**Product**
A five-phase stepper motor, 60 mm square, with a built-in 10:1 reducer and a shaft at each end.

**Who needs it, and why**
- Builders of indexing tables, feeders and small handling machines need fine steps and torque without a feedback system.
- We are a specialist maker selling through dealers. They want one stock item that bolts and plugs in without special parts.

**Must fit**
- Machine plate: four M5 screws into our face on a 70 mm circle; 36 h7 pilot, 10 mm high.
- Output, centred on the pilot: 12 h7, 28 mm free beyond the pilot, 4 x 4 x 25 key.
- Rear shaft for a knob, damper or encoder: 8 h7, 21 mm long, 7.5 mm across a 20 mm flat.
- Existing 24 V five-phase driver, 1.4 A a phase, up to 500 mm away; 2 x 3 receptacle of 4.2 mm pitch.

**Targets**
- 4.9 N m allowed at the output; up to 180 rpm, not both together.
- 200 N across the output shaft and 100 N pushing in, at the key's middle.
- 15,000 hours at 180 rpm under those shaft loads.
- Full step at the output of 0.1 degrees or finer; play within 20 arcminutes either way.
- 11 W at standstill with cold windings.
- Body within the 60 mm square; only the cable exit may stand out.
- At most 130 mm from mounting face to rear shaft end; at most 1.5 kg.
- IP30, indoors, 0 to 50 °C.
- A tug on the cable must not load electrical joints.

**Business**
- 4,000 a year.
- Factory cost: €130 or less, tooling spread over three years.
- We have machining, grinding, gear cutting, winding and assembly. Regular suppliers cover castings, forgings, pressings, sheet metal, plastics, rubber, powder metal, heat treatment, plating, circuit boards and cable sets.

---

**Ten to one inside a 60 mm square**

At 4.9 N m and 90 % gear efficiency the motor must give 4.9 / (10 x 0.9) = 0.54 N m. The output is centred, so I compare a planetary set with a train of spur gears. In a train, a last wheel of 15 mm pitch radius takes 4.9 / 0.015 = 327 N on one mesh. Three planets on a 10.5 mm orbit take 4.9 / (3 x 0.0105) = 156 N each, shared between two meshes, so 78 N a mesh before friction. Planetary it is.

One stage or two? A second stage as wide as the first adds 17.4 mm. My length is 115.5 mm with one stage, so that would break the 130 mm limit. A narrower one would fit, but it brings another carrier, more gears and more play, against the targets for cost and play. One stage needs a ring with nine times the sun's teeth: 14, 56 and 126 teeth give 1 + 126 / 14 = 10.

The frame sets the module. At 0.3 the ring's roots lie on 38.4 mm, and M3 screws on a 46 mm circle keep 2.3 mm of steel inside their threads. At 0.4 the roots would lie on 51.2 mm, beyond those screws. A fourth planet doesn't fit: centres 14.8 mm apart can't take gears 17.2 mm across. With 140 teeth on sun and ring together, three equal spacings won't mesh, so the planets stand 47, 46 and 47 tooth steps apart.

The small sun has the hardest life. With friction its teeth carry 0.54 / (3 x 0.0021) = 86 N at each planet. With 7.2 mm of full face, root stress is about 86 / (7.2 x 0.3) x 4 = 159 MPa, taking 4 for tooth form and notch. Flank pressure is about 900 MPa from 92 N normal load and the two flank radii, 0.72 and 2.87 mm. Sun and planets are therefore 16MnCr5, hobbed, case-hardened and ground. The ring's hollow flanks see only about 285 MPa, so its 42CrMo4 stays as sold, at 30 HRC. Quenching would pull its teeth out of round by more than their backlash. Its other bores clear the tooth roots, so one broach pulls right through.

Each planet turns on a bronze bush and a hardened 5 mm pin. The pins are tight in the output shaft's flange, which alone carries them: 156 N at 4.7 mm gives 60 MPa in bending. The sintered plate at their other end slips over with slight play and stands on three legs. It is 35 mm across, so the ring, 37.1 mm inside its teeth, can pass over the finished carrier.

**Two hundred newtons on the key**

The load acts 25.5 mm in front of the mounting face. With both output bearings behind that face, their centres can stand about 12 mm apart and the front one carries 200 x 40.5 / 12 = 675 N. A 6901, good for 2.9 kN, then lasts some 7,000 hours. I put the front bearing inside the pilot instead. The centres are now 18.2 mm apart and the load is 200 x 40.5 / 18.2 = 445 N: about 25,000 hours from side load alone, and an estimated 22,000 with thrust and preload.

This makes the pilot a separate turned boss in 6061-T6, held by three M2.5 screws. Their holes leave 26.1 mm between them, which takes the 24 mm bearing but not the next size, at 28 mm. The boss clamps the front outer ring against a spacer, so that bearing locates the shaft. A wave washer preloads the rear one.

**Seven hundredths of air**

Fifty rotor teeth and five phases give 360 / (50 x 10) = 0.72 degrees a step, or 0.072 at the output. The rotor is two toothed cups with an axial magnet between them, half a tooth pitch apart. Joined in a pentagon, at most four phases can carry full current at standstill, so eight coils of 0.55 ohm at 1.4 A take 8 x 0.55 x 1.4² = 8.6 W cold. I estimate 0.83 N m of holding torque.

That torque depends on an air gap of 0.07 mm a side. I could locate the brackets on the stack's outside, but the outline is stamped and the bore is honed afterwards. So each bracket has a spigot that enters the honed bore with 0.02 mm of play, turned in one chucking with its bearing seat. The rotor is ground after stacking.

Stator and rotor sheets are stamped M400-50A, interlocked in the die by half-sheared pegs: 116 sheets a motor is no job for separate fixing. The shaft is stainless 303, which doesn't short the magnet from cup to cup.

**What the castings and the wires ask**

At 4,000 a year, milling the housing and two brackets from solid costs more than a die set spread over three years. They are die cast, and only seats, faces and holes are machined. Zinc would cast well but weighs 2.5 times as much, and iron and copper already take most of the 1.5 kg. A380 asks for draft all round, cored pockets behind the housing's face and walls of about 2.7 mm.

Two PA6 insulators, moulded without slides, line the slots from either end. Opposite coils are wound with one wire, which crosses over round the front insulator. The ten ends are wrapped on pins in the rear one. Joining them by hand into a pentagon invites mistakes, so a small board does it and brings the five corners to the leads. About 660 mm of jacketed cable leaves through a rubber outlet. A brass anchor crimped on the jacket bears on the bracket's wall from inside, so a tug stops there and not at the solder.

**Putting it together**

The motor is built upright on the rear bracket: shim, wave washer, wound stator with board and outlet, rotor, front bracket, four tie screws. The rotor is magnetised in place.

In the gearhead, the carrier with its rear bearing goes into the housing from behind. Spacers, front bearing, shim, circlip and boss follow from the front. The ring gear enters its seat before its teeth reach the planets, and is turned until its dowel finds the hole. The motor then comes up with its sun, turned into mesh by the rear shaft. Four M4 screws in the corner notches hold it, and taking them out separates motor and gearhead for service.

**Against the brief**

- Interfaces: met, with the sizes given; the cable is about 660 mm long.
- 4.9 N m: gears, pins and bushes carry it by calculation. The sun's flanks can take about 1,500 MPa and its roots 430, the ring's flanks 700, the pins over 300, and the bushes about 10 against 156 / (5 x 8) = 3.9 MPa. If one planet took half as much again, the sun's flanks would see 900 x √1.5 = 1,100 MPa. The motor's 0.83 N m against 0.54 needed is to be tested.
- 180 rpm: the motor turns at 1,800 rpm; pull-out torque there is to be tested.
- Shaft loads: the bearings carry them. The side load also shifts the planets, by an estimated 0.03 mm where the mesh allows 0.05; to be tested.
- 15,000 hours: bearings about 22,000 by estimate; bushes and teeth to be tested.
- Step: met, 0.072 degrees.
- Play: (0.03 from the teeth + 0.015 from the bush) / 10.5 mm = 15 arcminutes either way at nominal sizes; the spread is to be measured.
- 11 W: met by calculation. The windings take 8.6 W cold and the leads add about 1 W; the total rises as the copper warms.
- Square: met; only the outlet's collar stands out, by 1.2 mm.
- Length: met, 115.5 mm. Mass: met, about 1.3 kg.
- IP30: met by the gaps, the widest being 2 mm round the rear shaft, where a 2.5 mm probe must stay out. There is no shaft seal, so dust and liquid can enter.
- 0 to 50 °C: class B winding; temperature rise to be tested.
- Cable tug: at the motor the anchor takes it; crimp strength to be tested. At the plug the need is missed: nothing holds the jacket, so a tug pulls on the contacts' crimps. A clamp from jacket to plug must be added.
- €130: not costed; suppliers' prices and our own hours must be added up before release. The castings, the single stage and a ring that needs no hardening serve it.

Two more points stay open. Without current only detent torque and friction hold the load. And on the four most shifted stator shoes, about 0.4 mm of one tip lies beyond the insulator's lip at mid-stack, with only varnish over it; the lip's edge must lean less, or a strip must cover the tip.

The first is a hazard on a handling machine: a raised load can drop when the power fails, perhaps on a hand. The data sheet, and the instructions to be packed with every motor, are still to be written and must warn: "Without current this motor does not hold a load. Wherever a load can fall, fit a separate brake on the machine that closes when the power fails." I have yet to ask the client whether that is enough without a brake of our own.

design.py (build123d, millimetres) builds the pieces and their assembly, and ends with product, the parts list, where each made piece names the folder of its shop programs. Its other words: bodies: what moves as one, the first standing still; joins: how the copies of a body hold; joints: a tree, each at 0 in the pose drawn; flexible: thin and springy; couples: gears, screws, belts and cables; cables: drawn only; order: each copy with the way it comes from, and how far; show: about six seconds of the product at work; stands: false if it is held, hung or bolted down; mounted: what a wall, door or bench holds; set: formed after fitting; planet: wheels on a carrier; in_place: wound, tied or threaded where it sits; yearly: how many are made in a year; spec: the ratings, loads, sizes and flows of such a product; drives: what moves each axis; tolerances: datums, sizes and fits that matter, by piece. Part 1 of 2:

FILE: design.py
"""Five-phase hybrid stepper motor, 60 mm square, with a 10:1 planetary gearhead.

Each piece is built about its own z axis, which points to the rear; its y points up.
A station (..._AT) is a distance behind the mounting face.
"""
import math

from build123d import *


# Frame
FRAME = 60
CORNER_R = 4
NOTCH_MOUTH = 18.7  # the motor's corner notches, from the middle
NOTCH_ROOT = 20.7
NOTCH_R = 3
HOUSING_L = 35
FLANGE_T = 7
FRONT_L = 11
STACK_L = 32
REAR_L = 16.5
STACK_AT = HOUSING_L + FRONT_L
REAR_AT = STACK_AT + STACK_L
LEAD_IN = 0.3  # chamfer of seats, spigots and shaft ends
SLIP = 0.02  # play of a spigot, taken off the shaft
TIGHT = 0.02  # interference of a keyway, of a bush, and of a seat before it is knurled
K5_OVER = 0.005  # of a journal in a ball bearing

# Die castings
STOCK = 0.4  # on machined faces
SKIN_DRAFT = 0.5  # of the housing's sides
OUTER_DRAFT = 1.2  # of the brackets' sides
CORE_DRAFT = 2
POCKET_DRAFT = 2.5
SEAT_DRAFT = 3
PIN_DRAFT = 4
CORE_PIN_TIP = 2.6
CAST_R = 0.5

# Screws: pitch, tap drill, clearance hole; ISO 4762 head and key
PITCH = {2.5: 0.45, 3: 0.5, 4: 0.7, 5: 0.8}
TAP_DRILL = {2.5: 2.05, 3: 2.5, 4: 3.3, 5: 4.2}
CLEARANCE = {2.5: 2.9, 3: 3.4, 4: 4.5}
CAP_HEAD = {2.5: (4.5, 2), 3: (5.5, 2.5), 4: (7, 3)}
SUNK_HEAD_D = 6.72  # ISO 10642 M3
POINT = 0.5 / math.tan(math.radians(59))  # a drill's point, in diameters

# Ball bearings: bore, outside, width, outside of the inner ring
ROTOR_BEARING = (8, 22, 7, 12.5)  # 608
OUTPUT_BEARING = (12, 24, 6, 15.8)  # 6901

# Wave washers that preload them, and the shims that these lie on: bore, outside, thickness
ROTOR_WAVE, ROTOR_SHIM = (17.8, 21.6, 0.3), (15, 21, 0.5)
OUTPUT_WAVE, PRELOAD_SHIM = (19.8, 23.6, 0.3), (17, 23.9, 0.5)
WAVE_HIGH = 1.2  # 2.06 when free

# Centre holes to DIN 332 A: pilot, mouth, depth
CENTRE = (1.6, 3.35, 3.5)
FLANGE_CENTRE, SUN_CENTRE = (2.5, 5.3, 5), (0.8, 1.7, 1.8)

# Gear housing; its flange is the 60 mm gearhead face: pilot 36 h7, four M5 on a 70 mm circle
MOUNT_CIRCLE = 70
MOUNT_M, MOUNT_TAP, MOUNT_DRILL, MOUNT_MOUTH = 5, 10, 12.5, 6.2
CORNERS = (45, 135, 225, 315)
RECESS_D, RECESS_DEEP = 54, 0.5
BOSS_SEAT_AT, NEST_AT = 4, 5.5  # floors under the pilot boss and the outer spacer
WEB_BORE = 20.5  # between the output bearings
RING_AT = 18
RING_SEAT_END = 29  # the seat guides the ring before its teeth meet the planets
CHAMBER, CORNER_BOSS_R = 54.5, 4  # square room round the ring gear
HUB_R, POCKET_FLOOR = 14.3, 4.2  # cored pockets behind the face
PLINTH_D, PLINTH_TO = 40.5, 6.5  # backs the seat of the pilot boss
RIB_W, RIB_BOSS_R, HUB_BOSS_R = 2.2, 3.5, 2.5
CORED = ((3.9, 16), (3.2, 13.5))  # corner holes as cast, front and rear: mouth and depth
MOTOR_M, MOTOR_SCREW_L, MOTOR_TAP, MOTOR_DRILL = 4, 16, 12, 14.5  # on the mounting circle
RING_SCREW_CIRCLE, RING_SCREWS = 46, (30, 150, 270)
RING_M, RING_SCREW_L, RING_HEAD_D, RING_HEAD_AT = 3, 20, 6, 3.8
DOWEL_D, DOWEL_L, DOWEL_DEEP, DOWEL_ANGLE = 3, 8, 5, 90  # clocks the ring gear, on the circle of its screws
DOWEL_PLAY, DOWEL_ROOM = 0.05, 1.5  # in the ring gear; under each end
M6_UNDER = 0.02  # of a P7 hole that grips an m6 pin

# Pilot boss
PILOT_D, PILOT_H = 36, 10
BOSS_L = PILOT_H + BOSS_SEAT_AT
BOSS_HOLE, BOSS_LIP = 13, 1.5
CLIP_ROOM_D = 20
BOSS_SCREW_CIRCLE, BOSS_SCREWS = 29, (90, 210, 330)
BOSS_M, BOSS_SCREW_L, BOSS_HEAD_D, BOSS_HEAD_DEEP = 2.5, 16, 5, 3
BOSS_TAP, BOSS_DRILL = 7.5, 9.5  # in the housing
BOSS_SHOULDER = BOSS_HEAD_DEEP + 0.8  # the front bearing lies close behind the screw heads

# Gears
MODULE, PRESSURE_ANGLE = 0.3, 20
SUN_TEETH, PLANET_TEETH = 14, 56
RING_TEETH = SUN_TEETH + 2 * PLANET_TEETH
RATIO = 1 + RING_TEETH / SUN_TEETH
SHIFT = 0.3  # out on the sun, in on planets and ring
THINNING = 0.03  # of each tooth: with the bushes, 15 arcminutes of play either way at the output
ORBIT_R = MODULE * (SUN_TEETH + PLANET_TEETH) / 2
MESH_STEP = 360 / (SUN_TEETH + RING_TEETH)  # a planet meshes with both sun and ring only at whole steps
PLANETS = [MESH_STEP * round(a / MESH_STEP) for a in (0, 120, 240)]  # from the keyway: 47, 46 and 47 steps apart
PLANET_W, PLANET_END_CHAMFER = 8, 0.4
SUN_TIP_D = MODULE * (SUN_TEETH + 2 + 2 * SHIFT)
PLANET_TIP_D = MODULE * (PLANET_TEETH + 2 - 2 * SHIFT)
SUN_W, SUN_END_CHAMFER = 10, 1.1  # the chamfer runs out below the roots and centres the sun between the planets
SUN_SHANK_D, SUN_SHANK_L = 3.5, 12  # under the root circle, so that the hob runs out over it
SUN_TIGHT, SUN_TIGHT_L = 0.01, 6.5  # the land that grips ends short of the motor's bearing; the rest is a pilot

# Ring gear; all its bores clear the broach
RING_D, RING_L = 52, 16.7
RING_MOUTH_D, RING_TEETH_FROM, RING_TEETH_TO = 39, 6, 14.2
RING_TIP_D = 37.1
REGISTER_D = 45  # centres the motor
RING_TAP, RING_DRILL = 9, 11
RING_DOWEL_DEEP = DOWEL_L - DOWEL_DEEP + DOWEL_ROOM

# Carrier: the output shaft's flange and a plate on three legs
CARRIER_D, CARRIER_T = 34, 5
CARRIER_AT = RING_AT + 0.5
LEGS = (60, 180, 300)
LEG_W, LEG_INNER_R, PLANET_ROOM_R = 11, 10, 8.9
PIN_D, PIN_L = 5, 18  # m6: tight in the flange, which alone places them
PLATE_PIN_HOLE = 5.03  # H7: the plate slips over all three pins at once
PIN_POSITION = 0.01  # zone of each pin hole's axis, in flange and plate
BUSH_D, BUSH_BORE = 9, 5.03  # the bushes are pressed in on a mandrel
WASHER_D, WASHER_T, END_PLAY = 10, 0.5, 0.4
LEG_H = PLANET_W + 2 * WASHER_T + END_PLAY
PLATE_D, PLATE_T, PLATE_HOLE = 35, 3, 10
PLATE_FLAT = 16  # from the axis, on the keyway's side: it clocks the plate to the pins
PLATE_SCREW_CIRCLE, PLATE_M, PLATE_SCREW_L = 27, 3, 16
PLANET_AT = CARRIER_AT + CARRIER_T + WASHER_T + END_PLAY / 2
PLATE_AT = CARRIER_AT + CARRIER_T + LEG_H

# Output shaft, 12 h7 with a 4 x 4 key to DIN 6885
OUTPUT_D, OUTPUT_TIP, TIP_CHAMFER = 12, 38, 0.5
OUTPUT_L = OUTPUT_TIP + CARRIER_AT + CARRIER_T
H7_UNDER = 0.01
COLLAR_D = 15
KEY_W, KEY_L, KEYWAY_DEEP = 4, 25, 2.5
KEY_ANGLE = 125
CLIP_GROOVE_D, CLIP_GROOVE_W, CLIP_T = 11.5, 1.1, 1  # DIN 471
SHIM_D, SHIM_T = 18, 0.5  # picked to take up the play behind the circlip

# Output bearings, back to back in J6 seats: the front one locates the shaft, and a wave washer pushes the rear one
FRONT_BEARING_AT = BOSS_SHOULDER - PILOT_H
REAR_BEARING_AT = RING_AT - OUTPUT_BEARING[2]
REAR_SHOULDER_AT = REAR_BEARING_AT - WAVE_HIGH - PRELOAD_SHIM[2]
SPACER_AT = FRONT_BEARING_AT + OUTPUT_BEARING[2]
SPACER_L, SPACER_BORE = REAR_BEARING_AT - SPACER_AT, 12.1
OUTER_SPACER_L, OUTER_SPACER_D = NEST_AT - SPACER_AT, 23.9

# Stator, inside
SHEET = 0.5
STATOR_SHEETS = round(STACK_L / SHEET)
BORE_D = 35
POLE_COUNT, POLE_W, SHOE_TEETH = 10, 4, 4
POLES = [90 + 360 / POLE_COUNT * k for k in range(POLE_COUNT)]
SHOE_BACK, YOKE = 19.2, 24.5  # flats that bound a coil, from the axis
ROTOR_TEETH = 50
TOOTH_PITCH = 360 / ROTOR_TEETH
PHASE_STEP = 0.6  # from pole to pole, in rotor pitches
TOOTH_W, STATOR_TOOTH_H, ROTOR_TOOTH_H = 0.9, 0.8, 1
TIE_CIRCLE, TIES = 60, (60, 120, 240, 300)  # beside the notches, above and below
TIE_M, TIE_L, TIE_TAP, TIE_DRILL = 3, 45, 8.5, 10.5
TIE_HEAD_D, TIE_HEAD_DEEP = 6, 3.2
PEG_D, PEG_H, PEG_TIGHT = 1.5, 0.25, 0.02  # half-sheared pegs; the die presses each into the pit of the next sheet
STATOR_PEG_CIRCLE = 52  # one behind each pole

# Insulators and coils
LINER_T, LINER_PLAY, LINER_L, LINER_DRAFT = 0.75, 0.03, 15.9, 0.5
LIP_Y, LIP_TAPER = 5.6, 3  # half width of the lip behind a shoe, at the plate, and the lean of its edge
GUARD_H, GUARD_OVER = 5, 0.1
GATE_PAD_X, GATE_PAD = -26, 2  # where the runner is cut off
WIRE_NOTCH_W, WIRE_NOTCH_FLOOR = 2, 2  # at the front guard's corners: the crossovers run round its outside
LEAD_NOTCH_W, LEAD_NOTCH_FLOOR = 8, 3.5  # in the rear guard, under the cable
POSTS, POST_CIRCLE, POST_D = (36, 144, 216, 324), 52.6, 2.4  # the board lies on them
TERMINAL_R, TERMINAL_ASIDE = 25, 16  # a pin behind each pole; the top one stands so many degrees beside the cable
TERMINAL_D, TERMINAL_L, TERMINAL_DEEP, TERMINAL_TIGHT = 1, 10, 3.5, 0.04
TERMINAL_BOSS_D, TERMINAL_BOSS_H = 2.4, 6
TERMINALS = [(TERMINAL_R / math.cos(math.radians(TERMINAL_ASIDE)), POLES[0] + TERMINAL_ASIDE), *((TERMINAL_R, a) for a in POLES[1:])]
COIL_GAP = 0.92  # from the iron
COIL_BUILD = (3.1, 4.2)  # at the shoe, at the yoke; 1 mm stays free between coils for the needle
MAGNET_WIRE_D = 0.47

# Rotor
AIR_GAP = 0.07  # stator honed and rotor ground after stacking
ROTOR_D = BORE_D - 2 * AIR_GAP
CORE_BORE = 10
CUP_SHEETS = 26
ROTOR_PEGS, ROTOR_PEG_CIRCLE = (0, 72, 144, 216, 288), 25
MAGNET_D, MAGNET_BORE, MAGNET_T = 30, 10.2, 1.5  # ground to order, in a grade for 150 C
JIG_CIRCLE, JIG_HOLE_D = 20, 2  # for the pins that set the cups half a pitch apart
ROTOR_L = 2 * CUP_SHEETS * SHEET + MAGNET_T
ROTOR_AT = STACK_AT + (STACK_L - ROTOR_L) / 2
MAGNET_AT = ROTOR_AT + CUP_SHEETS * SHEET

# Brackets, inside
BRACKET_WALL, TIE_BOSS_R = 2.7, 3
BEARING_HUB_D, HUB_GROOVE_DEEP = 26, 5.5
SPIGOT_H = 1.5  # enters the stator's bore
SPIGOT_BORE = 31.6
FRONT_FLOOR, FRONT_LIP, FRONT_HOLE = 4.5, 4.5, 16
REGISTER_H, REGISTER_BORE, FRONT_DISH = 2.5, 40, 2
REAR_FLOOR, REAR_BEARING_IN, REAR_HOLE = 14, 2, 12
REAR_RECESS_D, REAR_RECESS_DEEP = 31, 3.6
REAR_SEAT_DEEP = REAR_BEARING_IN + ROTOR_BEARING[2] + WAVE_HIGH + ROTOR_SHIM[2]

SHAFT_D, SHAFT_AT, REAR_SHAFT_L = 8, 33, 21
SHAFT_L = REAR_AT + REAR_L + REAR_SHAFT_L - SHAFT_AT
SHAFT_COLLAR_D, SUN_HOLE_DEEP = 11.5, SUN_SHANK_L + 1.5
NOSE_D, NOSE_L = 7.9, 6  # round the sun's shank: the bearing passes it freely
FLAT_L, FLAT_ACROSS = 20, 7.5

# Connection board
BOARD_GAP, BOARD_BORE, BOARD_T, BOARD_H = 0.85, 38, 1.6, 10  # the gap is to the mouth of the bracket's well
BOARD_RELIEF_W, BOARD_RELIEF_Y = 8, 25.6  # clears the cable anchor
TERMINAL_PAD_HOLE = 1.2
LEAD_PAD_R, LEAD_PAD_HOLE = 20.4, 1
PHASES = [(k, (k + 5) % POLE_COUNT) for k in range(0, POLE_COUNT, 2)]  # round the pentagon: first and second pole
LEAD_PADS = {colour: POLES[0] + TERMINAL_ASIDE * k for colour, k in (("blue", 1), ("red", 2), ("orange", -2), ("green", -1), ("black", 0))}  # each feeds the start of one phase

# Cable, outlet and plug; the plug mates with a 2 x 3 Mini-Fit receptacle of 4.2 mm pitch
CABLE_D, LEAD_D = 5.2, 1.3
OUTLET_W, OUTLET_L, OUTLET_T = 8.5, 9.5, 3
OUTLET_TAPER = 2  # of its sides, to suit a slot that the die can shut in
OUTLET_PLAY = 0.1  # a side, at the slot's mouth; it is squeezed as much at the slot's end
CABLE_H = 5.7  # from the stator
OUTLET_RIDGE, OUTLET_LEAD_IN = 1, 0.35  # square, on each side, with a pointed end; it keeps the outlet in its slot
OUTLET_BORE = 4.9  # seals on the jacket
OUTLET_COLLAR_D, OUTLET_COLLAR_H = 7.4, 1.2
ANCHOR_D, ANCHOR_T, ANCHOR_L = 11, 0.6, 2.8  # flange that bears on the bracket's wall from inside, and length of the barrel
ANCHOR_BARREL, ANCHOR_BORE, ANCHOR_CRIMP = 6.1, 5.3, 4.5  # the barrel is crimped into the jacket
PLUG_W, PLUG_H, PLUG_L, PLUG_PITCH = 9.6, 13.8, 25.5, 4.2
PLUG_BACK_W, PLUG_BACK_L = 13, 12
EAR_W, EAR_H, EAR_FROM, EAR_TO = 6, 1.4, 5.5, 12
CELL, CELL_DEEP, PLUG_WEB, WEB_HOLE = 3.8, 10, 2, 1.8
CONTACT_END = 21
PLUG_AT, PLUG_YAW, PLUG_RISE = (-36, -33.5, 6.25), 31, 25
SLEEVE_D, SLEEVE_BORE, SLEEVE_L = 3.6, 2.6, 20
SHRINK_D, SHRINK_L = 6, 15  # over the jacket's free end

ON_FLOOR = (Align.CENTER, Align.CENTER, Align.MIN)


# ---------------------------------------------------------------- sketches and cutters

def polar(radius, angle):
    return radius * math.cos(math.radians(angle)), radius * math.sin(math.radians(angle))


def spun(point, angle):
    c, s = polar(1, angle)
    return point[0] * c - point[1] * s, point[0] * s + point[1] * c


def slope(angle):
    return math.tan(math.radians(angle))


def circle_of(diameter, angles, z=0):
    """Places on a bolt circle, each with its x outward."""
    return [Location((*polar(diameter / 2, a), z), a) for a in angles]


def half_section(points):
    """A sketch to revolve, from (diameter, z) corners."""
    with BuildSketch(Plane.XZ) as section:
        Polygon(*[(d / 2, z) for d, z in points], align=None)
    return section.sketch


def flat(points):
    with BuildSketch() as sketch:
        Polygon(*points, align=None)
    return sketch.sketch


def level(sketch, z):
    """The sketch's face at height z."""
    return sketch.faces()[0].moved(Location((0, 0, z)))


def drafted(sketch, z_from, z_to, angle):
    """The sketch's face drawn from one height to another, its sides leaning in by that angle."""
    way = (0, 0, math.copysign(1, z_to - z_from))
    with BuildPart() as prism:
        extrude(level(sketch, z_from), abs(z_to - z_from), dir=way)
        draft(prism.faces().filter_by(Axis.Z, reverse=True), Plane(origin=(0, 0, z_from), z_dir=way), angle)
    return prism.part


def edges_at(part, *heights):
    """The edges that lie level at those heights, the longest last."""
    return part.edges().filter_by(Plane.XY).filter_by(lambda edge: any(abs(edge.center().Z - z) < 1e-3 for z in heights)).sort_by(SortBy.LENGTH)


def widened(diameter, depth, angle):
    return diameter + 2 * depth * slope(angle)


def tapped_hole(size, thread, drilled, mouth=None, way=1):
    """A blind tapped hole with its countersink; the mouth is on z = 0 and it runs up (1) or down (-1)."""
    drill, mouth = TAP_DRILL[size], mouth or size + 2 * LEAD_IN
    corners = [(0, 0), (mouth, 0), (size, (mouth - size) / 2), (size, thread), (drill, thread), (drill, drilled), (0, drilled + POINT * drill)]
    with BuildPart() as hole:
        revolve(half_section([(d, way * z) for d, z in corners]), Axis.Z)
    return hole.part


def screw_hole(size, head_d, head_to, through):
    """A counterbored clearance hole that runs up from z = 0."""
    with BuildPart() as hole:
        Cylinder(head_d / 2, head_to, align=ON_FLOOR)
        Cylinder(CLEARANCE[size] / 2, through, align=ON_FLOOR)
    return hole.part


def pin_hole(diameter, deep, room):
    """A blind hole for a dowel, with its countersink; it runs up from z = 0, and narrower for the room under the pin."""
    drill = round(diameter - 0.1, 1)
    with BuildPart() as hole:
        revolve(half_section([(0, 0), (diameter + 2 * LEAD_IN, 0), (diameter, LEAD_IN), (diameter, deep), (drill, deep), (drill, deep + room),
                              (0, deep + room + POINT * drill)]), Axis.Z)
    return hole.part


def centre_hole(size, z, way):
    pilot, mouth, deep = size
    cone = (mouth - pilot) / 2 / slope(30)
    return half_section([(d, z + way * h) for d, h in ((0, 0), (mouth, 0), (pilot, cone), (pilot, deep), (0, deep + POINT * pilot))])


def frame_outline():
    with BuildSketch() as outline:
        RectangleRounded(FRAME, FRAME, CORNER_R)
    return outline.sketch


def notched_corners(inset=0):
    side, mouth, root = FRAME / 2 - inset, NOTCH_MOUTH - 0.8 * inset, NOTCH_ROOT - 0.8 * inset
    return [spun(p, 90 * k) for k in range(4) for p in ((side, mouth), (root, root), (mouth, side))]


def motor_outline():
    """The square with notched corners that stator and brackets share."""
    with BuildSketch() as outline:
        Polygon(*notched_corners(), align=None)
        fillet(outline.vertices(), NOTCH_R)
    return outline.sketch


def involute_flank(teeth, shift, root_r, tip_r, thinning, foot=0.2 * MODULE):
    """(radius, degrees from the tooth's middle) along one flank, from root to tip; the root flares by foot."""
    pressure = math.radians(PRESSURE_ANGLE)
    pitch_r = MODULE * teeth / 2
    base_r = pitch_r * math.cos(pressure)
    half = (MODULE * (math.pi / 2 + 2 * shift * math.tan(pressure)) - thinning) / (2 * pitch_r) + math.tan(pressure) - pressure
    radii = [root_r + (tip_r - root_r) * k / 4 for k in range(5)]
    rolls = [math.acos(min(base_r / r, 1)) for r in radii]
    flank = [(r, math.degrees(half - math.tan(a) + a)) for r, a in zip(radii, rolls)]
    return [(root_r, flank[0][1] + math.degrees(foot / root_r)), *flank[1:]]


def gear_outline(teeth, flank, first=0):
    """Teeth all round, the first one at that angle."""
    (root_r, root), (tip_r, tip), pitch = flank[0], flank[-1], 360 / teeth
    edges = []
    for middle in (first + pitch * k for k in range(teeth)):
        edges += [
            Edge.make_spline([polar(r, middle - a) for r, a in flank]),
            Edge.make_three_point_arc(polar(tip_r, middle - tip), polar(tip_r, middle), polar(tip_r, middle + tip)),
            Edge.make_spline([polar(r, middle + a) for r, a in reversed(flank)]),
            Edge.make_three_point_arc(polar(root_r, middle + root), polar(root_r, middle + pitch / 2), polar(root_r, middle + pitch - root)),
        ]
    return Face(Wire(edges))


SUN_FLANK = involute_flank(SUN_TEETH, SHIFT, SUN_TIP_D / 2 - 2.25 * MODULE, SUN_TIP_D / 2, THINNING)
PLANET_FLANK = involute_flank(PLANET_TEETH, -SHIFT, PLANET_TIP_D / 2 - 2.25 * MODULE, PLANET_TIP_D / 2, THINNING)
RING_GAP_FLANK = involute_flank(RING_TEETH, -SHIFT, RING_TIP_D / 2 - 0.1, MODULE * (RING_TEETH / 2 + 1.25 - SHIFT), -THINNING, 0)
RING_FIRST_GAP = 180 / RING_TEETH


# ---------------------------------------------------------------- gearhead

def cored_screw_hole(mouth, head_d, head_to, end):
    """A counterbored M3 hole as cast; its pin comes from the head's side."""
    head = head_d - STOCK
    return core_pin((head, mouth), (widened(head, mouth - head_to, 6), head_to - STOCK), (CLEARANCE[3] - 0.1, head_to - STOCK), (CORE_PIN_TIP, end))


def chamber_outline(side, boss_r):
    with BuildSketch() as outline:
        Rectangle(side, side)
        with Locations(circle_of(MOUNT_CIRCLE, CORNERS)):
            Circle(boss_r, mode=Mode.SUBTRACT)
        fillet(outline.vertices(), 1.5)
    return outline.sketch


def pocket_outlines(side, boss_r):
    """Four cored pockets round the hub, between the ribs that carry the ring screws and the dowel."""
    ribs = (*RING_SCREWS, DOWEL_ANGLE)
    with BuildSketch() as outlines:
        Rectangle(side, side)
        Circle(HUB_R, mode=Mode.SUBTRACT)
        with Locations(circle_of(MOUNT_CIRCLE, CORNERS)):
            Circle(boss_r, mode=Mode.SUBTRACT)
        with Locations(circle_of(RING_SCREW_CIRCLE, ribs)):
            Rectangle(HUB_R, RIB_W, align=(Align.MAX, Align.CENTER), mode=Mode.SUBTRACT)
            Circle(RIB_BOSS_R, mode=Mode.SUBTRACT)
        with Locations([Location(polar(RING_SCREW_CIRCLE / 2, a), 90 * round(a / 90)) for a in ribs]):  # tied to the nearest wall
            Rectangle(HUB_R, RIB_BOSS_R, align=(Align.MIN, Align.CENTER), mode=Mode.SUBTRACT)
        with Locations(circle_of(BOSS_SCREW_CIRCLE, BOSS_SCREWS)):
            Circle(HUB_BOSS_R, mode=Mode.SUBTRACT)
        fillet(outlines.vertices(), 1.2)
    return outlines.faces()


def core_pin(*corners):
    """A hole with flat ends, from its (diameter, z) corners."""
    with BuildPart() as pin:
        revolve(half_section([(0, corners[0][1]), *corners, (0, corners[-1][1])]), Axis.Z)
    return pin.part


def cast_gear_housing():
    """The housing as it leaves the die; it parts at the rear face."""
    rear, floor = HOUSING_L + STOCK, RING_AT + STOCK
    seat, bearing, web, pilot = RING_D - 2 * STOCK, OUTPUT_BEARING[1] - 2 * STOCK, WEB_BORE - 2 * STOCK, PILOT_D - 2 * STOCK
    (front_mouth, front_deep), (rear_mouth, rear_deep) = CORED
    with BuildPart() as casting:
        add(drafted(frame_outline(), rear, -STOCK, SKIN_DRAFT))
        add(drafted(chamber_outline(CHAMBER, CORNER_BOSS_R), rear, RING_SEAT_END, CORE_DRAFT), mode=Mode.SUBTRACT)
        add(drafted(chamber_outline(seat, CORNER_BOSS_R + 0.7), RING_SEAT_END, floor, SEAT_DRAFT), mode=Mode.SUBTRACT)
        for pocket in pocket_outlines(seat - 1.4, CORNER_BOSS_R + 1.4):
            add(drafted(pocket, floor, POCKET_FLOOR, POCKET_DRAFT), mode=Mode.SUBTRACT)
        fillet(edges_at(casting, POCKET_FLOOR), CAST_R)
        revolve(half_section([(0, 0), (widened(PLINTH_D, PLINTH_TO, 10), 0), (PLINTH_D, PLINTH_TO), (0, PLINTH_TO)]), Axis.Z)
        # face recess, pilot seat and bearing bore
        revolve(half_section([
            (0, -STOCK), (widened(RECESS_D, STOCK, 15), -STOCK), (widened(RECESS_D, -RECESS_DEEP, 15), RECESS_DEEP), (pilot, RECESS_DEEP),
            (widened(pilot, RECESS_DEEP - BOSS_SEAT_AT, 5), BOSS_SEAT_AT - STOCK), (widened(web, -5, 5), BOSS_SEAT_AT - STOCK), (web, REAR_SHOULDER_AT + STOCK),
            (widened(bearing, -6, PIN_DRAFT), REAR_SHOULDER_AT + STOCK), (bearing, floor), (0, floor)]), Axis.Z, mode=Mode.SUBTRACT)
        with Locations(circle_of(MOUNT_CIRCLE, CORNERS)):
            add(core_pin((front_mouth, -STOCK), (CORE_PIN_TIP, front_deep - STOCK)), mode=Mode.SUBTRACT)
            add(core_pin((rear_mouth, rear), (CORE_PIN_TIP, rear - rear_deep)), mode=Mode.SUBTRACT)
        with Locations(circle_of(RING_SCREW_CIRCLE, RING_SCREWS)):
            add(cored_screw_hole(RECESS_DEEP, RING_HEAD_D, RING_HEAD_AT, floor), mode=Mode.SUBTRACT)
    return casting.part


def make_gear_housing():
    bearing = OUTPUT_BEARING[1]
    with BuildPart() as housing:
        add(cast_gear_housing())
        split(bisect_by=Plane.XY, keep=Keep.TOP)
        split(bisect_by=Plane.XY.offset(HOUSING_L), keep=Keep.BOTTOM)
        # seats of the pilot boss, the outer spacer, the rear bearing and the ring gear
        revolve(half_section([
            (0, 0), (PILOT_D + 2 * (LEAD_IN + RECESS_DEEP), 0), (PILOT_D, RECESS_DEEP + LEAD_IN), (PILOT_D, BOSS_SEAT_AT),
            (bearing + 2 * LEAD_IN, BOSS_SEAT_AT), (bearing, BOSS_SEAT_AT + LEAD_IN), (bearing, NEST_AT), (WEB_BORE, NEST_AT),
            (WEB_BORE, REAR_SHOULDER_AT), (bearing, REAR_SHOULDER_AT), (bearing, RING_AT - LEAD_IN), (bearing + 2 * LEAD_IN, RING_AT),
            (RING_D, RING_AT), (RING_D, RING_SEAT_END - LEAD_IN), (RING_D + 2 * LEAD_IN, RING_SEAT_END), (0, RING_SEAT_END)]), Axis.Z, mode=Mode.SUBTRACT)
        with Locations(circle_of(MOUNT_CIRCLE, CORNERS)):
            add(tapped_hole(MOUNT_M, MOUNT_TAP, MOUNT_DRILL, MOUNT_MOUTH), mode=Mode.SUBTRACT)
        with Locations(circle_of(MOUNT_CIRCLE, CORNERS, HOUSING_L)):
            add(tapped_hole(MOTOR_M, MOTOR_TAP, MOTOR_DRILL, way=-1), mode=Mode.SUBTRACT)
        with Locations(circle_of(RING_SCREW_CIRCLE, RING_SCREWS)):
            add(screw_hole(RING_M, RING_HEAD_D, RING_HEAD_AT, RING_AT), mode=Mode.SUBTRACT)
        with Locations(circle_of(BOSS_SCREW_CIRCLE, BOSS_SCREWS, BOSS_SEAT_AT)):
            add(tapped_hole(BOSS_M, BOSS_TAP, BOSS_DRILL), mode=Mode.SUBTRACT)
        with Locations(circle_of(RING_SCREW_CIRCLE, [DOWEL_ANGLE], RING_AT)):
            add(pin_hole(DOWEL_D - M6_UNDER, DOWEL_DEEP, DOWEL_ROOM), rotation=(180, 0, 0), mode=Mode.SUBTRACT)
    return housing.part


def make_pilot_boss():
    outside, bearing = PILOT_D - SLIP, OUTPUT_BEARING[1]
    with BuildPart() as boss:
        revolve(half_section([
            (BOSS_HOLE, 0), (outside - 2 * LEAD_IN, 0), (outside, LEAD_IN), (outside, BOSS_L - LEAD_IN), (outside - 2 * LEAD_IN, BOSS_L),
            (bearing + 2 * LEAD_IN, BOSS_L), (bearing, BOSS_L - LEAD_IN), (bearing, BOSS_SHOULDER),
            (CLIP_ROOM_D, BOSS_SHOULDER), (CLIP_ROOM_D, BOSS_LIP), (BOSS_HOLE, BOSS_LIP)]), Axis.Z)
        with Locations(circle_of(BOSS_SCREW_CIRCLE, BOSS_SCREWS)):
            add(screw_hole(BOSS_M, BOSS_HEAD_D, BOSS_HEAD_DEEP, BOSS_L), mode=Mode.SUBTRACT)
    return boss.part


RING_LEAD_FROM = RING_TEETH_FROM - (RING_MOUTH_D - RING_TIP_D) / 2


def make_ring_gear():
    """It goes over the planets mouth first; a cone leads its teeth in."""
    outside, dowel = RING_D - SLIP, DOWEL_D + DOWEL_PLAY
    with BuildPart() as ring:
        revolve(half_section([
            (RING_MOUTH_D + 2 * LEAD_IN, 0), (outside - 4 * LEAD_IN, 0), (outside, 2 * LEAD_IN), (outside, RING_L - LEAD_IN), (outside - 2 * LEAD_IN, RING_L),
            (REGISTER_D + 2 * LEAD_IN, RING_L), (REGISTER_D, RING_L - LEAD_IN), (REGISTER_D, RING_TEETH_TO), (RING_TIP_D, RING_TEETH_TO),
            (RING_TIP_D, RING_TEETH_FROM), (RING_MOUTH_D, RING_LEAD_FROM), (RING_MOUTH_D, LEAD_IN)]), Axis.Z)
        extrude(gear_outline(RING_TEETH, RING_GAP_FLANK, RING_FIRST_GAP), RING_L, mode=Mode.SUBTRACT)
        with Locations(circle_of(RING_SCREW_CIRCLE, RING_SCREWS)):
            add(tapped_hole(RING_M, RING_TAP, RING_DRILL), mode=Mode.SUBTRACT)
        with Locations(circle_of(RING_SCREW_CIRCLE, [DOWEL_ANGLE])):
            add(core_pin((dowel + 2 * LEAD_IN, 0), (dowel, LEAD_IN), (dowel, RING_DOWEL_DEEP)), mode=Mode.SUBTRACT)
    return ring.part


def tooth_chamfer(tip_d, size, z, way):
    """What a chamfer takes off the end of the teeth at z; they run up (1) or down (-1) from there."""
    return half_section([(tip_d - 2 * size, z), (tip_d + 2, z), (tip_d + 2, z + way * (size + 1))])


def make_planet():
    with BuildPart() as planet:
        extrude(gear_outline(PLANET_TEETH, PLANET_FLANK), PLANET_W)
        for z, way in ((0, 1), (PLANET_W, -1)):
            revolve(tooth_chamfer(PLANET_TIP_D, PLANET_END_CHAMFER, z, way), Axis.Z, mode=Mode.SUBTRACT)
        revolve(half_section([
            (0, 0), (BUSH_D + 2 * LEAD_IN, 0), (BUSH_D, LEAD_IN), (BUSH_D, PLANET_W - LEAD_IN), (BUSH_D + 2 * LEAD_IN, PLANET_W), (0, PLANET_W)]), Axis.Z, mode=Mode.SUBTRACT)
    return planet.part


def make_sun_pinion():
    """Teeth from z = 0, then the ground shank; both are cut between the centres in its ends."""
    land, pilot, step, end = SUN_SHANK_D + SUN_TIGHT, SUN_SHANK_D - SLIP, SUN_W + SUN_TIGHT_L, SUN_W + SUN_SHANK_L
    with BuildPart() as sun:
        extrude(gear_outline(SUN_TEETH, SUN_FLANK), SUN_W)
        revolve(tooth_chamfer(SUN_TIP_D, SUN_END_CHAMFER, 0, 1), Axis.Z, mode=Mode.SUBTRACT)
        revolve(half_section([(0, SUN_W), (land, SUN_W), (land, step), (pilot, step), (pilot, end - LEAD_IN), (pilot - 2 * LEAD_IN, end), (0, end)]), Axis.Z)
        for z, way in ((0, 1), (end, -1)):
            revolve(centre_hole(SUN_CENTRE, z, way), Axis.Z, mode=Mode.SUBTRACT)
    return sun.part


def plate_outline():
    with BuildSketch() as outline:
        Circle(PLATE_D / 2)
        split(bisect_by=Plane.YZ.offset(PLATE_FLAT), keep=Keep.BOTTOM)
    return outline.sketch


def leg_outlines():
    with BuildSketch() as legs:
        with Locations(circle_of(2 * LEG_INNER_R, LEGS)):
            Rectangle(PLATE_D, LEG_W, align=(Align.MIN, Align.CENTER))
        Circle(PLATE_D / 2, mode=Mode.INTERSECT)
        with Locations(circle_of(2 * ORBIT_R, PLANETS)):
            Circle(PLANET_ROOM_R, mode=Mode.SUBTRACT)
        fillet([v for v in legs.vertices() if math.hypot(v.X, v.Y) < PLATE_D / 2 - 1], 0.8)
    return legs.sketch


def make_carrier_plate():
    """The plate stands on z = 0; its legs reach down between the planets to the shaft's flange."""
    with BuildPart() as plate:
        extrude(plate_outline(), PLATE_T)
        extrude(leg_outlines(), LEG_H, dir=(0, 0, -1))
        Hole(PLATE_HOLE / 2)
        with Locations([place * Rot(180, 0, 0) for place in circle_of(2 * ORBIT_R, PLANETS)]):
            CounterSinkHole(PLATE_PIN_HOLE / 2, PLATE_PIN_HOLE / 2 + LEAD_IN, counter_sink_angle=90)
        with Locations(circle_of(PLATE_SCREW_CIRCLE, LEGS, PLATE_T)):
            CounterSinkHole(CLEARANCE[PLATE_M] / 2, SUNK_HEAD_D / 2, counter_sink_angle=90)
    return plate.part


CLIP_GROOVE_TO = OUTPUT_TIP + FRONT_BEARING_AT - SHIM_T
COLLAR_FROM, COLLAR_TO = OUTPUT_TIP + RING_AT, OUTPUT_TIP + CARRIER_AT


def make_output_shaft():
    """The tip is on z = 0 and the keyway on +x; the flange at its rear end carries the planet pins."""
    free, journal, groove, pin = OUTPUT_D - H7_UNDER, OUTPUT_D + K5_OVER, CLIP_GROOVE_TO - CLIP_GROOVE_W, PIN_D - M6_UNDER
    with BuildPart() as shaft:
        revolve(half_section([
            (0, 0), (free - 2 * TIP_CHAMFER, 0), (free, TIP_CHAMFER), (free, groove), (CLIP_GROOVE_D, groove), (CLIP_GROOVE_D, CLIP_GROOVE_TO),
            (journal, CLIP_GROOVE_TO), (journal, COLLAR_FROM), (COLLAR_D, COLLAR_FROM), (COLLAR_D, COLLAR_TO), (CARRIER_D - 2 * LEAD_IN, COLLAR_TO),
            (CARRIER_D, COLLAR_TO + LEAD_IN), (CARRIER_D, OUTPUT_L), (0, OUTPUT_L)]), Axis.Z)
        revolve(centre_hole(CENTRE, 0, 1), Axis.Z, mode=Mode.SUBTRACT)
        revolve(centre_hole(FLANGE_CENTRE, OUTPUT_L, -1), Axis.Z, mode=Mode.SUBTRACT)  # it also clears the sun's end
        with BuildSketch(Plane.YZ.offset(OUTPUT_D / 2 - KEYWAY_DEEP)):
            SlotOverall(2 * KEY_L, KEY_W - TIGHT, rotation=90)
        extrude(amount=KEYWAY_DEEP, mode=Mode.SUBTRACT)
        with Locations(circle_of(2 * ORBIT_R, PLANETS, OUTPUT_L)):
            CounterSinkHole(pin / 2, pin / 2 + LEAD_IN, counter_sink_angle=90)
        with Locations(circle_of(PLATE_SCREW_CIRCLE, LEGS, OUTPUT_L)):
            CounterSinkHole(PLATE_M / 2, PLATE_M / 2 + LEAD_IN, counter_sink_angle=90)  # tapped through
    return shaft.part


def make_bearing_spacer():
    with BuildPart() as spacer:
        Cylinder(COLLAR_D / 2, SPACER_L, align=ON_FLOOR)
        Hole(SPACER_BORE / 2)
    return spacer.part


def make_outer_spacer():
    """It nests in the housing, and the pilot boss clamps the front bearing's outer ring against it."""
    with BuildPart() as spacer:
        Cylinder(OUTER_SPACER_D / 2, OUTER_SPACER_L, align=ON_FLOOR)
        Hole(WEB_BORE / 2)
    return spacer.part


# ---------------------------------------------------------------- motor

def well_outline():
    """The room for the coil ends in either bracket."""
    with BuildSketch() as outline:
        Polygon(*notched_corners(BRACKET_WALL), align=None)
        with Locations(circle_of(TIE_CIRCLE, TIES)):
            Circle(TIE_BOSS_R, mode=Mode.SUBTRACT)
        fillet(outline.vertices(), 1.2)
    return outline.sketch


def hub_coring(top, mouth, way):
    """(diameter, z) corners from the spigot's end, round the groove that parts it from the bearing's hub, to the mouth of the seat."""
    floor = mouth + way * HUB_GROOVE_DEEP
    return [(SPIGOT_BORE, top), (widened(SPIGOT_BORE, -abs(floor - top), 3.5), floor), (widened(BEARING_HUB_D, HUB_GROOVE_DEEP, PIN_DRAFT), floor),
            (BEARING_HUB_D, mouth), (ROTOR_BEARING[1] - 2 * STOCK, mouth)]


def cast_front_bracket():
    """The front bracket as it leaves the die; it parts at the flange's face."""
    face, top, nose = FRONT_L + STOCK, FRONT_L + SPIGOT_H + STOCK, -REGISTER_H - STOCK
    spigot, register, seat = BORE_D + 2 * STOCK, REGISTER_D + 2 * STOCK, ROTOR_BEARING[1] - 2 * STOCK
    with BuildPart() as casting:
        add(drafted(frame_outline(), -STOCK, FLANGE_T, OUTER_DRAFT))
        add(drafted(motor_outline(), -STOCK, face, OUTER_DRAFT))
        add(drafted(well_outline(), face, FRONT_FLOOR, CORE_DRAFT), mode=Mode.SUBTRACT)
        revolve(half_section([(0, FRONT_FLOOR), (widened(spigot, top - FRONT_FLOOR, CORE_DRAFT), FRONT_FLOOR), (spigot, top), (0, top)]), Axis.Z)
        revolve(half_section([(0, 0), (widened(register, -nose, PIN_DRAFT), 0), (register, nose), (0, nose)]), Axis.Z)
        revolve(half_section([
            (0, top), *hub_coring(top, FRONT_LIP + ROTOR_BEARING[2], -1), (widened(seat, -ROTOR_BEARING[2], PIN_DRAFT), FRONT_LIP + STOCK),
            (FRONT_HOLE - STOCK, FRONT_LIP + STOCK), (widened(FRONT_HOLE, -5, 6), FRONT_DISH),
            (REGISTER_BORE, FRONT_DISH), (widened(REGISTER_BORE, -nose, 7), nose), (0, nose)]), Axis.Z, mode=Mode.SUBTRACT)
        fillet(edges_at(casting, FRONT_FLOOR) + edges_at(casting, FRONT_DISH)[-1:], CAST_R)
        with Locations(circle_of(MOUNT_CIRCLE, CORNERS)):
            add(core_pin((CLEARANCE[MOTOR_M] - STOCK, -STOCK), (widened(CLEARANCE[MOTOR_M] - STOCK, -FLANGE_T, PIN_DRAFT), FLANGE_T)), mode=Mode.SUBTRACT)
        with Locations(circle_of(TIE_CIRCLE, TIES)):
            add(cored_screw_hole(-STOCK, TIE_HEAD_D, TIE_HEAD_DEEP, face), mode=Mode.SUBTRACT)
    return casting.part


def make_front_bracket():
    spigot, register, seat = BORE_D - SLIP, REGISTER_D - SLIP, ROTOR_BEARING[1]
    top, mouth, beyond = FRONT_L + SPIGOT_H, FRONT_LIP + ROTOR_BEARING[2], 2 * FRAME
    with BuildPart() as bracket:
        add(cast_front_bracket())
        # stator face, spigot and bearing seat
        revolve(half_section([
            (0, -1), (FRONT_HOLE, -1), (FRONT_HOLE, FRONT_LIP), (seat, FRONT_LIP), (seat, mouth - LEAD_IN), (seat + 2 * LEAD_IN, mouth), (seat + 2 * LEAD_IN, top),
            (spigot - 2 * LEAD_IN, top), (spigot, top - LEAD_IN), (spigot, FRONT_L), (beyond, FRONT_L), (beyond, top + 1), (0, top + 1)]), Axis.Z, mode=Mode.SUBTRACT)
        # flange face and register
        revolve(half_section([
            (0, -REGISTER_H), (register - 2 * LEAD_IN, -REGISTER_H), (register, LEAD_IN - REGISTER_H), (register, 0),
            (beyond, 0), (beyond, -REGISTER_H - 1), (0, -REGISTER_H - 1)]), Axis.Z, mode=Mode.SUBTRACT)
        with Locations(circle_of(MOUNT_CIRCLE, CORNERS)):
            Cylinder(CLEARANCE[MOTOR_M] / 2, FLANGE_T, align=ON_FLOOR, mode=Mode.SUBTRACT)
        with Locations(circle_of(TIE_CIRCLE, TIES)):
            add(screw_hole(TIE_M, TIE_HEAD_D, TIE_HEAD_DEEP, FRONT_L), mode=Mode.SUBTRACT)
    return bracket.part


def outlet_outline(past=0, play=0):
    """The outlet's section at the stator, about the middle of its thickness; its slot runs on past both faces, and has that play a side."""
    wide = widened(OUTLET_W, OUTLET_L / 2, OUTLET_TAPER) + 2 * play
    with BuildSketch() as outline:
        Rectangle(wide, OUTLET_T + 2 * past)
        Rectangle(wide + 2 * OUTLET_RIDGE, OUTLET_RIDGE + 2 * play)
    return outline.sketch


OUTLET_Y = (FRAME - OUTLET_T) / 2
ANCHOR_Y = FRAME / 2 - BRACKET_WALL - (STOCK + CABLE_H + ANCHOR_D / 2) * slope(CORE_DRAFT)


def outlet_slot():
    """The outlet's slot, run on past the wall. Its sides and ends lean enough for the die to shut on them."""
    with BuildPart() as slot:
        extrude(level(outlet_outline(past=1.5, play=OUTLET_PLAY), -STOCK), OUTLET_L + STOCK)
        sides, ends = slot.faces().filter_by(Axis.X), slot.faces().sort_by(Axis.Y)
        draft([*sides, ends[0], ends[-1]], Plane.XY, OUTER_DRAFT + OUTLET_TAPER)
        draft(slot.faces().filter_by(Axis.Y), Plane.XY, OUTER_DRAFT)  # flanks of the grooves
    return slot.part.moved(Location((0, OUTLET_Y)))


def rear_bracket_body():
    return drafted(motor_outline(), -STOCK, REAR_L, OUTER_DRAFT)


def cast_rear_bracket():
    """The rear bracket as it leaves the die; it parts at the stator face."""
    nose, spigot, seat = -SPIGOT_H - STOCK, BORE_D + 2 * STOCK, ROTOR_BEARING[1] - 2 * STOCK
    floor, recess = REAR_SEAT_DEEP - STOCK, REAR_L - REAR_RECESS_DEEP
    with BuildPart() as casting:
        add(rear_bracket_body())
        fillet(edges_at(casting, REAR_L), CAST_R)
        add(drafted(well_outline(), -STOCK, REAR_FLOOR, CORE_DRAFT), mode=Mode.SUBTRACT)
        add(outlet_slot(), mode=Mode.SUBTRACT)
        revolve(half_section([(0, nose), (spigot, nose), (widened(spigot, REAR_FLOOR - nose, CORE_DRAFT), REAR_FLOOR), (0, REAR_FLOOR)]), Axis.Z)
        revolve(half_section([
            (0, nose), *hub_coring(nose, REAR_BEARING_IN, 1), (widened(seat, REAR_BEARING_IN - floor, PIN_DRAFT), floor),
            (REAR_HOLE - STOCK, floor), (widened(REAR_HOLE, -5, 6), recess),
            (widened(REAR_RECESS_D, -REAR_RECESS_DEEP, 7), recess), (REAR_RECESS_D, REAR_L), (0, REAR_L)]), Axis.Z, mode=Mode.SUBTRACT)
        fillet(edges_at(casting, REAR_FLOOR, REAR_BEARING_IN + HUB_GROOVE_DEEP) + edges_at(casting, recess)[-1:], CAST_R)
    return casting.part


def make_rear_bracket():
    spigot, seat, beyond = BORE_D - SLIP, ROTOR_BEARING[1], 2 * FRAME
    with BuildPart() as bracket:
        add(cast_rear_bracket())
        # stator face, spigot and bearing seat
        revolve(half_section([
            (0, REAR_L), (REAR_HOLE, REAR_L), (REAR_HOLE, REAR_SEAT_DEEP), (seat, REAR_SEAT_DEEP), (seat, REAR_BEARING_IN + LEAD_IN),
            (seat + 2 * LEAD_IN, REAR_BEARING_IN), (seat + 2 * LEAD_IN, -SPIGOT_H), (spigot - 2 * LEAD_IN, -SPIGOT_H), (spigot, LEAD_IN - SPIGOT_H),
            (spigot, 0), (beyond, 0), (beyond, -SPIGOT_H - 1), (0, -SPIGOT_H - 1)]), Axis.Z, mode=Mode.SUBTRACT)
        with Locations(circle_of(TIE_CIRCLE, TIES)):
            add(tapped_hole(TIE_M, TIE_TAP, TIE_DRILL), mode=Mode.SUBTRACT)
    return bracket.part


def shoe_teeth(pole):
    """The angles of a pole's teeth: its shoe is shifted so that it leads its neighbour by PHASE_STEP."""
    shift = (PHASE_STEP * pole + 0.5) % 1 - 0.5
    return [POLES[0] + 360 / POLE_COUNT * pole + TOOTH_PITCH * (shift + k - (SHOE_TEETH - 1) / 2) for k in range(SHOE_TEETH)]


def slot_corners(pole):
    """The winding slot between this pole and the next, open to the bore."""
    this, beside = POLES[0] + 360 / POLE_COUNT * pole, POLES[0] + 360 / POLE_COUNT * (pole + 1)
    sides = []
    for middle, tooth, way in ((this, shoe_teeth(pole)[-1], 1), (beside, shoe_teeth(pole + 1)[0], -1)):
        skew = math.radians(tooth - middle)
        reach = (SHOE_BACK + way * TOOTH_W / 2 * math.sin(skew)) / math.cos(skew)
        sides.append([spun((BORE_D / 2 - 1, way * TOOTH_W / 2), tooth), spun((reach, way * TOOTH_W / 2), tooth),
                      spun((SHOE_BACK, way * POLE_W / 2), middle), spun((YOKE, way * POLE_W / 2), middle)])
    return [*sides[0], polar(YOKE / math.cos(math.pi / POLE_COUNT), (this + beside) / 2), *reversed(sides[1])]


def gap_corners(tooth, mouth_r, root_r):
    """The gap between the tooth at that angle and the next."""
    return [spun((mouth_r, TOOTH_W / 2), tooth), spun((root_r, TOOTH_W / 2), tooth),
            spun((root_r, -TOOTH_W / 2), tooth + TOOTH_PITCH), spun((mouth_r, -TOOTH_W / 2), tooth + TOOTH_PITCH)]


STATOR_GAPS = [gap_corners(tooth, BORE_D / 2 - 1, BORE_D / 2 + STATOR_TOOTH_H) for pole in range(POLE_COUNT) for tooth in shoe_teeth(pole)[:-1]]
ROTOR_GAPS = [gap_corners(TOOTH_PITCH * k, ROTOR_D / 2 + 1, ROTOR_D / 2 - ROTOR_TOOTH_H) for k in range(ROTOR_TEETH)]


def interlocked(outline, places):
    """A sheet with a peg on its top and a pit under it at each place."""
    with BuildPart() as lamination:
        extrude(outline, SHEET)
        with Locations(places):
            Cylinder((PEG_D + PEG_TIGHT) / 2, SHEET + PEG_H, align=ON_FLOOR)
            Cylinder(PEG_D / 2, PEG_H, align=ON_FLOOR, mode=Mode.SUBTRACT)
    return lamination.part


def make_stator_lamination():
    with BuildSketch() as outline:
        add(motor_outline())
        Circle(BORE_D / 2, mode=Mode.SUBTRACT)
        add([flat(slot_corners(pole)) for pole in range(POLE_COUNT)], mode=Mode.SUBTRACT)
        add([flat(gap) for gap in STATOR_GAPS], mode=Mode.SUBTRACT)
        with Locations(circle_of(TIE_CIRCLE, TIES)):
            Circle(CLEARANCE[TIE_M] / 2, mode=Mode.SUBTRACT)
    return interlocked(outline.sketch, circle_of(STATOR_PEG_CIRCLE, POLES))


def make_rotor_lamination():
    with BuildSketch() as outline:
        Circle(ROTOR_D / 2)
        add([flat(gap) for gap in ROTOR_GAPS], mode=Mode.SUBTRACT)
        Circle(CORE_BORE / 2, mode=Mode.SUBTRACT)
        with PolarLocations(JIG_CIRCLE / 2, 2, start_angle=90):
            Circle(JIG_HOLE_D / 2, mode=Mode.SUBTRACT)
    return interlocked(outline.sketch, circle_of(ROTOR_PEG_CIRCLE, ROTOR_PEGS))


CORE_FROM = HOUSING_L + FRONT_LIP + ROTOR_BEARING[2] - SHAFT_AT
CORE_TO = ROTOR_AT + ROTOR_L - SHAFT_AT
JOURNAL_FROM = REAR_AT + REAR_BEARING_IN - SHAFT_AT
JOURNAL_TO = JOURNAL_FROM + ROTOR_BEARING[2] + 1


def make_motor_shaft():
    """The sun's end is on z = 0 and the flat on +y; the seat of the cups is knurled."""
    core, journal, free = CORE_BORE + TIGHT, SHAFT_D + K5_OVER, SHAFT_D - H7_UNDER
    with BuildPart() as shaft:
        revolve(half_section([
            (SUN_SHANK_D + 2 * LEAD_IN, 0), (NOSE_D - 2 * LEAD_IN, 0), (NOSE_D, LEAD_IN), (NOSE_D, NOSE_L), (journal, NOSE_L + LEAD_IN), (journal, CORE_FROM),
            (core - 2 * LEAD_IN, CORE_FROM), (core, CORE_FROM + LEAD_IN), (core, CORE_TO), (SHAFT_COLLAR_D, CORE_TO), (SHAFT_COLLAR_D, JOURNAL_FROM),
            (journal, JOURNAL_FROM), (journal, JOURNAL_TO), (free, JOURNAL_TO), (free, SHAFT_L - TIP_CHAMFER), (free - 2 * TIP_CHAMFER, SHAFT_L), (0, SHAFT_L),
            (0, SUN_HOLE_DEEP + POINT * SUN_SHANK_D), (SUN_SHANK_D, SUN_HOLE_DEEP), (SUN_SHANK_D, LEAD_IN)]), Axis.Z)
        revolve(centre_hole(CENTRE, SHAFT_L, -1), Axis.Z, mode=Mode.SUBTRACT)
        with Locations((0, FLAT_ACROSS - SHAFT_D / 2, SHAFT_L - FLAT_L)):
            Box(SHAFT_D, SHAFT_D, FLAT_L, align=(Align.CENTER, Align.MIN, Align.MIN), mode=Mode.SUBTRACT)
    return shaft.part

def lined_slot(inset, mouth):
    """The slot after the pole on +x, inset from the iron; mouth: the corners at the slot's opening."""
    side = [*mouth, (SHOE_BACK + inset, POLE_W / 2 + inset), (YOKE - inset, POLE_W / 2 + inset)]
    corner = polar((YOKE - inset) / math.cos(math.pi / POLE_COUNT), 180 / POLE_COUNT)
    return flat([*side, corner, *(spun((x, -y), 360 / POLE_COUNT) for x, y in reversed(side))])


def ten_sided(apothem):
    return flat([polar(apothem / math.cos(math.pi / POLE_COUNT), a + 180 / POLE_COUNT) for a in POLES])


WINDOW_INSET = LINER_PLAY + LINER_T - GUARD_H * slope(LINER_DRAFT)  # at the top of the guards


def coil_windows():
    """What the coils' sides take up, from the top of the guards to the liners' ends."""
    lip = LIP_Y - GUARD_H * slope(LINER_DRAFT)
    window = drafted(lined_slot(WINDOW_INSET, [(SHOE_BACK - 1, lip), (SHOE_BACK + WINDOW_INSET, lip)]), GUARD_H, -LINER_L, LINER_DRAFT)
    with BuildPart() as windows:
        with PolarLocations(0, POLE_COUNT, POLES[0]):
            add(window)
    return windows.part


def liner_mouths():
    """The gaps between the lips. They widen toward the liners' ends, so that the mould's halves shut there on leaning faces."""
    side = [(SHOE_BACK - 1, LIP_Y), (SHOE_BACK + 1, LIP_Y)]
    mouth = drafted(flat([*side, *(spun((x, -y), 360 / POLE_COUNT) for x, y in reversed(side))]), 0, -LINER_L, -LIP_TAPER)
    with BuildPart() as mouths:
        with PolarLocations(0, POLE_COUNT, POLES[0]):
            add(mouth)
    return mouths.part


def insulator_shell():
    """Its plate lies on the stack at z = 0; the liners reach down into the slots."""
    liner = drafted(lined_slot(LINER_PLAY, [(SHOE_BACK + LINER_PLAY, LIP_Y + 0.3)]), 0, -LINER_L, LINER_DRAFT)
    inner_guard = SHOE_BACK + WINDOW_INSET + (GUARD_H - LINER_T) * slope(LINER_DRAFT)
    with BuildPart() as trough:  # for the coils' ends
        add(drafted(ten_sided(YOKE - WINDOW_INSET), GUARD_H, LINER_T, LINER_DRAFT))
        add(drafted(ten_sided(inner_guard), LINER_T, GUARD_H, LINER_DRAFT), mode=Mode.SUBTRACT)
    with BuildPart() as insulator:
        add(drafted(ten_sided(YOKE + GUARD_OVER), 0, GUARD_H, LINER_DRAFT))
        add(drafted(ten_sided(SHOE_BACK - GUARD_OVER), GUARD_H, 0, LINER_DRAFT), mode=Mode.SUBTRACT)
        with PolarLocations(0, POLE_COUNT, POLES[0]):
            add(liner)
        with Locations((GATE_PAD_X, 0)):
            Box(LINER_T, GATE_PAD, GATE_PAD, align=(Align.MIN, Align.CENTER, Align.MIN))
        add(coil_windows(), mode=Mode.SUBTRACT)
        add(liner_mouths(), mode=Mode.SUBTRACT)
        add(trough.part, mode=Mode.SUBTRACT)
    return insulator.part


def guard_notch(width, floor):
    """A cutter for the outer guard on +x."""
    with BuildSketch() as outline:
        with Locations((YOKE + 0.5, 0)):
            Rectangle(4, width)
    return drafted(outline.sketch, GUARD_H + 1, floor, CORE_DRAFT)


def make_front_insulator():
    """The winder's needle lays each crossover out through one notch, round the guard and in through another."""
    with BuildPart() as insulator:
        add(insulator_shell())
        with PolarLocations(0, POLE_COUNT, POLES[0] + 180 / POLE_COUNT):
            add(guard_notch(WIRE_NOTCH_W, WIRE_NOTCH_FLOOR), mode=Mode.SUBTRACT)
    return insulator.part


def terminal_places(z=0):
    return [Location((*polar(radius, angle), z)) for radius, angle in TERMINALS]


def make_rear_insulator():
    """With bosses for the pins on which the winder wraps the coil ends, and posts for the board."""
    with BuildPart() as insulator:
        add(insulator_shell())
        add(guard_notch(LEAD_NOTCH_W, LEAD_NOTCH_FLOOR), rotation=(0, 0, POLES[0]), mode=Mode.SUBTRACT)
        with Locations(circle_of(POST_CIRCLE, POSTS)):
            Cone(POST_D / 2, widened(POST_D, -BOARD_H, LINER_DRAFT) / 2, BOARD_H, align=ON_FLOOR)
        with Locations(terminal_places()):
            Cone(TERMINAL_BOSS_D / 2, widened(TERMINAL_BOSS_D, -TERMINAL_BOSS_H, LINER_DRAFT) / 2, TERMINAL_BOSS_H, align=ON_FLOOR)
        with Locations(terminal_places(TERMINAL_BOSS_H - TERMINAL_DEEP)):
            Cylinder((TERMINAL_D - TERMINAL_TIGHT) / 2, TERMINAL_DEEP, align=ON_FLOOR, mode=Mode.SUBTRACT)
    return insulator.part


def make_coil():
    """50 turns round the pole on +x, about the middle of the stack."""
    wide, long = POLE_W + 2 * COIL_GAP, STACK_L + 2 * LINER_T
    with BuildPart() as coil:
        for x, build in zip((SHOE_BACK + COIL_GAP, YOKE - COIL_GAP), COIL_BUILD):
            with BuildSketch(Plane.YZ.offset(x)):
                RectangleRounded(wide + 2 * build, long + 2 * build, build + 0.2)
        loft()
        with BuildSketch(Plane.YZ):
            RectangleRounded(wide, long, 0.2)
        extrude(amount=YOKE, mode=Mode.SUBTRACT)
    return coil.part


def board_outline():
    with BuildSketch() as outline:
        Polygon(*notched_corners(BRACKET_WALL + BOARD_GAP), align=None)
        with Locations(circle_of(TIE_CIRCLE, TIES)):
            Circle(TIE_BOSS_R + BOARD_GAP, mode=Mode.SUBTRACT)
        with Locations((0, BOARD_RELIEF_Y)):
            Trapezoid(BOARD_RELIEF_W + 4, 2, 45, rotation=180, align=(Align.CENTER, Align.MAX), mode=Mode.SUBTRACT)
        fillet(outline.vertices(), 1)
        Circle(BOARD_BORE / 2, mode=Mode.SUBTRACT)
    return outline.sketch


def make_connection_board():
    with BuildPart() as board:
        extrude(board_outline(), BOARD_T)
        with Locations(circle_of(2 * LEAD_PAD_R, LEAD_PADS.values())):
            Hole(LEAD_PAD_HOLE / 2)
        with Locations(terminal_places()):
            Hole(TERMINAL_PAD_HOLE / 2)
    return board.part


def barrel_outside(bore):
    """The anchor's barrel keeps its section where it is crimped."""
    return math.sqrt(bore**2 + ANCHOR_BARREL**2 - ANCHOR_BORE**2)


def cable_anchor(crimp):
    """The flange's bearing face is on z = 0; the barrel above it is closed to that bore."""
    inside = [(ANCHOR_BORE, 0), (crimp, 0.8), (crimp, ANCHOR_L)]
    with BuildPart() as anchor:
        revolve(half_section([*inside, *((barrel_outside(d), z) for d, z in reversed(inside)), (ANCHOR_D, 0), (ANCHOR_D, -ANCHOR_T), (ANCHOR_BORE, -ANCHOR_T)]), Axis.Z)
    return anchor.part


def make_cable_anchor():
    return cable_anchor(ANCHOR_CRIMP)


def make_cable_outlet():
    """The cable runs along y; z = 0 lies against the stator. The anchor's barrel sticks in it from inside."""
    mouth, socket, end = -OUTLET_T / 2, barrel_outside(ANCHOR_CRIMP) - 0.1, ANCHOR_Y + ANCHOR_L - OUTLET_Y
    along = Plane(origin=(0, 0, CABLE_H), z_dir=(0, 1, 0))
    with BuildPart() as outlet:
        extrude(outlet_outline(), OUTLET_L)
        draft(outlet.faces().filter_by(Axis.X), Plane.XY, OUTLET_TAPER)
        tips = outlet.edges().group_by(Axis.Z)[-1].filter_by(lambda edge: abs(edge.center().X) > (OUTLET_W + OUTLET_RIDGE / 2) / 2)
        chamfer(tips, OUTLET_LEAD_IN)
        with BuildSketch(along.offset(OUTLET_T / 2)):
            Circle(OUTLET_COLLAR_D / 2)
        extrude(amount=OUTLET_COLLAR_H)
        fillet(outlet.edges().sort_by(Axis.Y)[-1], 0.6)
        with Locations(along):
            add(core_pin((ANCHOR_BARREL, mouth), (socket, mouth + 0.8), (socket, end), (OUTLET_BORE, end), (OUTLET_BORE, OUTLET_T)), mode=Mode.SUBTRACT)
    return outlet.part


# ---------------------------------------------------------------- bought parts

def hex_socket(key, top, deep):
    with BuildPart() as socket:
        with BuildSketch(Plane.XY.offset(top)):
            RegularPolygon(key / 2, 6, major_radius=False)
        extrude(amount=-deep)
    return socket.part
